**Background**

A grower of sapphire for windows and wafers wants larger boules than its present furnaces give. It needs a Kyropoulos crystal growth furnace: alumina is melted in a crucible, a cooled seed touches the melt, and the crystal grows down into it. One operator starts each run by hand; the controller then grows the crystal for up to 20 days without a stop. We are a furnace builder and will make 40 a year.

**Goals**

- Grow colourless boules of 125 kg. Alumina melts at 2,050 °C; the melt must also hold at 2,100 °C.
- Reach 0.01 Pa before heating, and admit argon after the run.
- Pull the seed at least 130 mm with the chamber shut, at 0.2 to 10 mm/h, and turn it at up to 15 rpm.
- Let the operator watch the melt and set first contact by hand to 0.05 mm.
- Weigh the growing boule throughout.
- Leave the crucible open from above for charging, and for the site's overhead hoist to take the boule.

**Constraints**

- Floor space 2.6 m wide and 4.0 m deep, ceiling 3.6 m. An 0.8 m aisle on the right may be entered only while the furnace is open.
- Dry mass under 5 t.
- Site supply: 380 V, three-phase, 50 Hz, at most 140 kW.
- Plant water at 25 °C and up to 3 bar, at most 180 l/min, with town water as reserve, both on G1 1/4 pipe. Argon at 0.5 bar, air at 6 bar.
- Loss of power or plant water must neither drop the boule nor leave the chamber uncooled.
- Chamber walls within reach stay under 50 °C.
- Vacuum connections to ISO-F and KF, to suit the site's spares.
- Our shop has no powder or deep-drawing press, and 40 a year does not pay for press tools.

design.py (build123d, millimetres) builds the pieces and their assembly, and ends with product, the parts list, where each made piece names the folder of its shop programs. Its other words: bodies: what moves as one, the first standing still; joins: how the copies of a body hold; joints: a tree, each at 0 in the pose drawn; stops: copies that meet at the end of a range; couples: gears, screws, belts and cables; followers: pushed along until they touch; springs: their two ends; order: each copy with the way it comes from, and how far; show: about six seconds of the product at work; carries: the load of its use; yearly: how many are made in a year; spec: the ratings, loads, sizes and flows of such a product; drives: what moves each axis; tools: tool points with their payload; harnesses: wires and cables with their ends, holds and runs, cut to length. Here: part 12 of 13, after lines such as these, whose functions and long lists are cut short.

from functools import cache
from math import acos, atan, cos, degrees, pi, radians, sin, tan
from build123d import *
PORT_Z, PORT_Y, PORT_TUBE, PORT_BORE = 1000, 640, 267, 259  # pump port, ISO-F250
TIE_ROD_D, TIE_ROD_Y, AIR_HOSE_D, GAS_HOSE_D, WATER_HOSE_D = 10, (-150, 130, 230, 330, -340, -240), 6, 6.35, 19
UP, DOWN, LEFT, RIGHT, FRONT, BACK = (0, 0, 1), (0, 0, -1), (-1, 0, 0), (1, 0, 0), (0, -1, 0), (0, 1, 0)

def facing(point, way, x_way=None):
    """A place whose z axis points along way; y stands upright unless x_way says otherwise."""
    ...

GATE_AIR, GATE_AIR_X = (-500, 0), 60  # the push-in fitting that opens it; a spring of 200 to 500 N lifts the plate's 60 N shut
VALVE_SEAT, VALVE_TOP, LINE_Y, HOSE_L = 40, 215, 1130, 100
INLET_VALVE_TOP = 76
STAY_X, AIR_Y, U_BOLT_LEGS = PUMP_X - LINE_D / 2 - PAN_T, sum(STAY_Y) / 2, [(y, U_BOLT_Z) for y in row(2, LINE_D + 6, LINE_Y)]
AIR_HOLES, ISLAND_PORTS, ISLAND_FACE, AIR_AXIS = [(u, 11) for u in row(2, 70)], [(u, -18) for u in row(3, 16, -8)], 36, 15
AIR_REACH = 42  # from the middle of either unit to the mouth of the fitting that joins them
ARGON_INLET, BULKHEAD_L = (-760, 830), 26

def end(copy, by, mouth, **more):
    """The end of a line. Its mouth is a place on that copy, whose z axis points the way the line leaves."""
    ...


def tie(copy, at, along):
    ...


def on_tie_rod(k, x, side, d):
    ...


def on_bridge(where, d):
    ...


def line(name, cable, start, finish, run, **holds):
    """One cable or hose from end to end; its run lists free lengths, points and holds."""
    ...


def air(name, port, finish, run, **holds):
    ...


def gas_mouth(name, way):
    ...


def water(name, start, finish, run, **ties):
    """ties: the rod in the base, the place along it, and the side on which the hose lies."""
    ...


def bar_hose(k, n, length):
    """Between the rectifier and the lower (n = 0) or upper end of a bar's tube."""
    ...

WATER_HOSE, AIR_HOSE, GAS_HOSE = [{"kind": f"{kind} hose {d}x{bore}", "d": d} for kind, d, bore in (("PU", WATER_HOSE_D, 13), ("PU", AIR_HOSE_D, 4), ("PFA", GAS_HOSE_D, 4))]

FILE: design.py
# Water: from the plant through its stop valve, or from the town through the emergency valve, each then by a reducer and a check valve into the supply riser at 3 bar.
# The rear manifolds serve both floor zones, the lower jacket's inlets, the diffusion pump and the heater supply; each return passes a flow sensor
# on its way to the outlet valve or the spill valve.
# The eight front circuits part whenever the chamber is unstacked, so their hoses, PU 19 x 13, are packed loose and fitted at the site. Every water hose has a worm-drive clip at each end.
#   Flow sensor  from nipple  through                                  l/min  hoses in and out
#   1            1            seed shaft                               2      4200, 3700
#   2            2            small lid                                10     3400, 2900
#   3            3            large lid and neck                       15     1100, 800
#   4            4            both electrodes, by "Electrode link"     15     1700, 1400
#   5, 6         5, 6         upper jacket, in at the flush covers     12     1500, 1600
#   7, 8         rear 5, 6    lower jacket                             15     out only, 1600
# The first four hoses go behind the chamber to the column's rear cover, 200 from the swing's axis, and on beside the arm's cables in their hanging loop.
# The seed's two are tied to the bridge on the head's cover, so that only a short bow of constant weight hangs on the cells.
# Air: 6 bar from the shop to the regulator and the valve island, which opens the gate and both angle valves; without current or air their springs shut all three.
# Argon: 0.5 bar at the service plate, through stop valve and controller in the pedestal, to the inlet valve on the pump port.
HOSES = [
    water("Inner floor supply", "Rear nipple-1", "Floor nipple-2",
          [1195, (-868, 670, 600), (-868, 620, 330), (-850, 400, 290), (-760, 160, 340), "t", 705, (-250, 110, 330), (-80, 20, 350)], t=(1, -580, -1)),
    water("Inner floor return", "Rear flow sensor-1", "Floor nipple-3",
          [805, (-1042, 510, 320), (-1000, 300, 320), (-850, 150, 370), "t", 425, "u", 540, (-30, 130, 320), (50, 20, 350)], t=(1, -660, 1), u=(1, -250, 1)),
    water("Outer floor supply", "Rear nipple-2", "Floor nipple-1",
          [1100, (-800, 690, 600), (-780, 640, 320), (-780, 400, 290), (-730, 240, 345), "t", 520, (-440, 180, 320), (-365, 40, 340)], t=(2, -600, -1)),
    water("Outer floor return", "Rear flow sensor-2", "Floor nipple-4",
          [585, (-932, 510, 320), (-900, 330, 335), (-810, 250, 370), "t", 550, "u", 615, (80, 200, 320), (158, 40, 340)], t=(2, -680, 1), u=(2, -150, 1)),
    water("Rectifier supply", "Rear nipple-3", "Rectifier nipple-2",
          [1055, (-760, 710, 600), (-750, 670, 320), (-740, 450, 300), (-690, 330, 350), "t", 495, "u", 495, "v", 470, (570, 340, 335), (638, 450, 310)],
          t=(3, -560, -1), u=(3, -80, -1), v=(3, 400, -1)),
    water("Rectifier return", "Rear flow sensor-3", "Rectifier nipple-1",
          [445, (-822, 515, 320), (-770, 380, 340), "t", 505, "u", 495, "v", 440, (510, 360, 340), (578, 460, 310)], t=(3, -620, 1), u=(3, -130, 1), v=(3, 350, 1)),
    water("Pump coil supply", "Rear nipple-4", "Coil nipple-1", [800, (-690, 700, 680), (-500, 805, 660), (-300, 808, 690)]),
    water("Pump coil return", "Rear flow sensor-4", "Coil nipple-2", [840, (-690, 600, 310), (-560, 760, 330), (-330, 808, 440)]),
    water("Jacket supply a", "Rear nipple-5", "Jacket inlet-1", [820, (-640, 670, 720), (-500, 690, 800), (-370, 540, 860), (-280, 445, 800)]),
    water("Jacket supply b", "Rear nipple-6", "Jacket inlet-2", [670, (-590, 630, 710), (-490, 610, 770), (-440, 460, 840), (-362, 375, 790)]),
    water("Electrode link", "Stem elbow-1", "Stem elbow-2", [525, (185, 470, 2085), (130, 555, 2085), (35, 490, 2085)]),
    *[bar_hose(k, n, length) for k in (0, 1) for n, length in enumerate((350, 460))],
    line("Air supply", AIR_HOSE, end("Air regulator-1", "fitting", facing((0, AIR_REACH, AIR_AXIS), BACK)), end("Valve island-1", "fitting", facing((0, -AIR_REACH, AIR_AXIS), FRONT)), [163]),
    air("Roughing air", 0, end("Roughing valve-1", "fitting", Pos(0, 0, VALVE_TOP)),
        [830, (-390, 1180, 520), (-340, 1080, 900), "top", 450, (-380, 700, 1000), (-480, 620, 1000)], top=tie("Foreline pipe-1", (STAY_X + 1, 860, PORT_Z), FRONT)),
    air("Backing air", 1, end("Backing valve-1", "fitting", Pos(0, 0, VALVE_TOP)), [745, (-400, 1130, 500), (-380, 1000, 800), (-310, 970, 920)]),
    air("Gate opening air", 2, end("Gate valve body-1", "fitting", facing((GATE_AIR_X, *GATE_AIR), RIGHT)), [800, (-400, 1090, 430), (-380, 830, 520), (-230, 700, 500)]),
    line("Argon supply", GAS_HOSE, end("Argon inlet-1", "fitting", facing((0, 0, -BULKHEAD_L), DOWN)), gas_mouth("Argon valve", FRONT),
         [1235, (-800, 390, 780), (-880, 360, 520), (-890, 250, 410), (-860, -50, 390), (-750, -155, 375), "left", 620, "middle", 620, "right",
          965, (740, -110, 390), (830, -10, 520), (900, 80, 900)],
         **{hold: on_tie_rod(0, x, -1, GAS_HOSE_D) for hold, x in (("left", -600), ("middle", 0), ("right", 600))}) | {"after": "Bar bolt-1"},
    line("Argon link", GAS_HOSE, gas_mouth("Argon valve", BACK), gas_mouth("Argon controller", FRONT), [95]),
    line("Argon line", GAS_HOSE, gas_mouth("Argon controller", BACK), end("Gas inlet valve-1", "fitting", Pos(0, 0, INLET_VALVE_TOP)),
         [655, (912, 30, 1420), (905, -60, 1340), "wall", 835, (840, -100, 700), (815, -30, 520), (700, -100, 380), "rod", 1395,
          (380, -100, 330), (240, 150, 290), (225, 480, 300), (225, 565, 420), (200, 562, 650)], wall=on_bridge("argon", GAS_HOSE_D), rod=on_tie_rod(0, 560, 1, GAS_HOSE_D)),
]
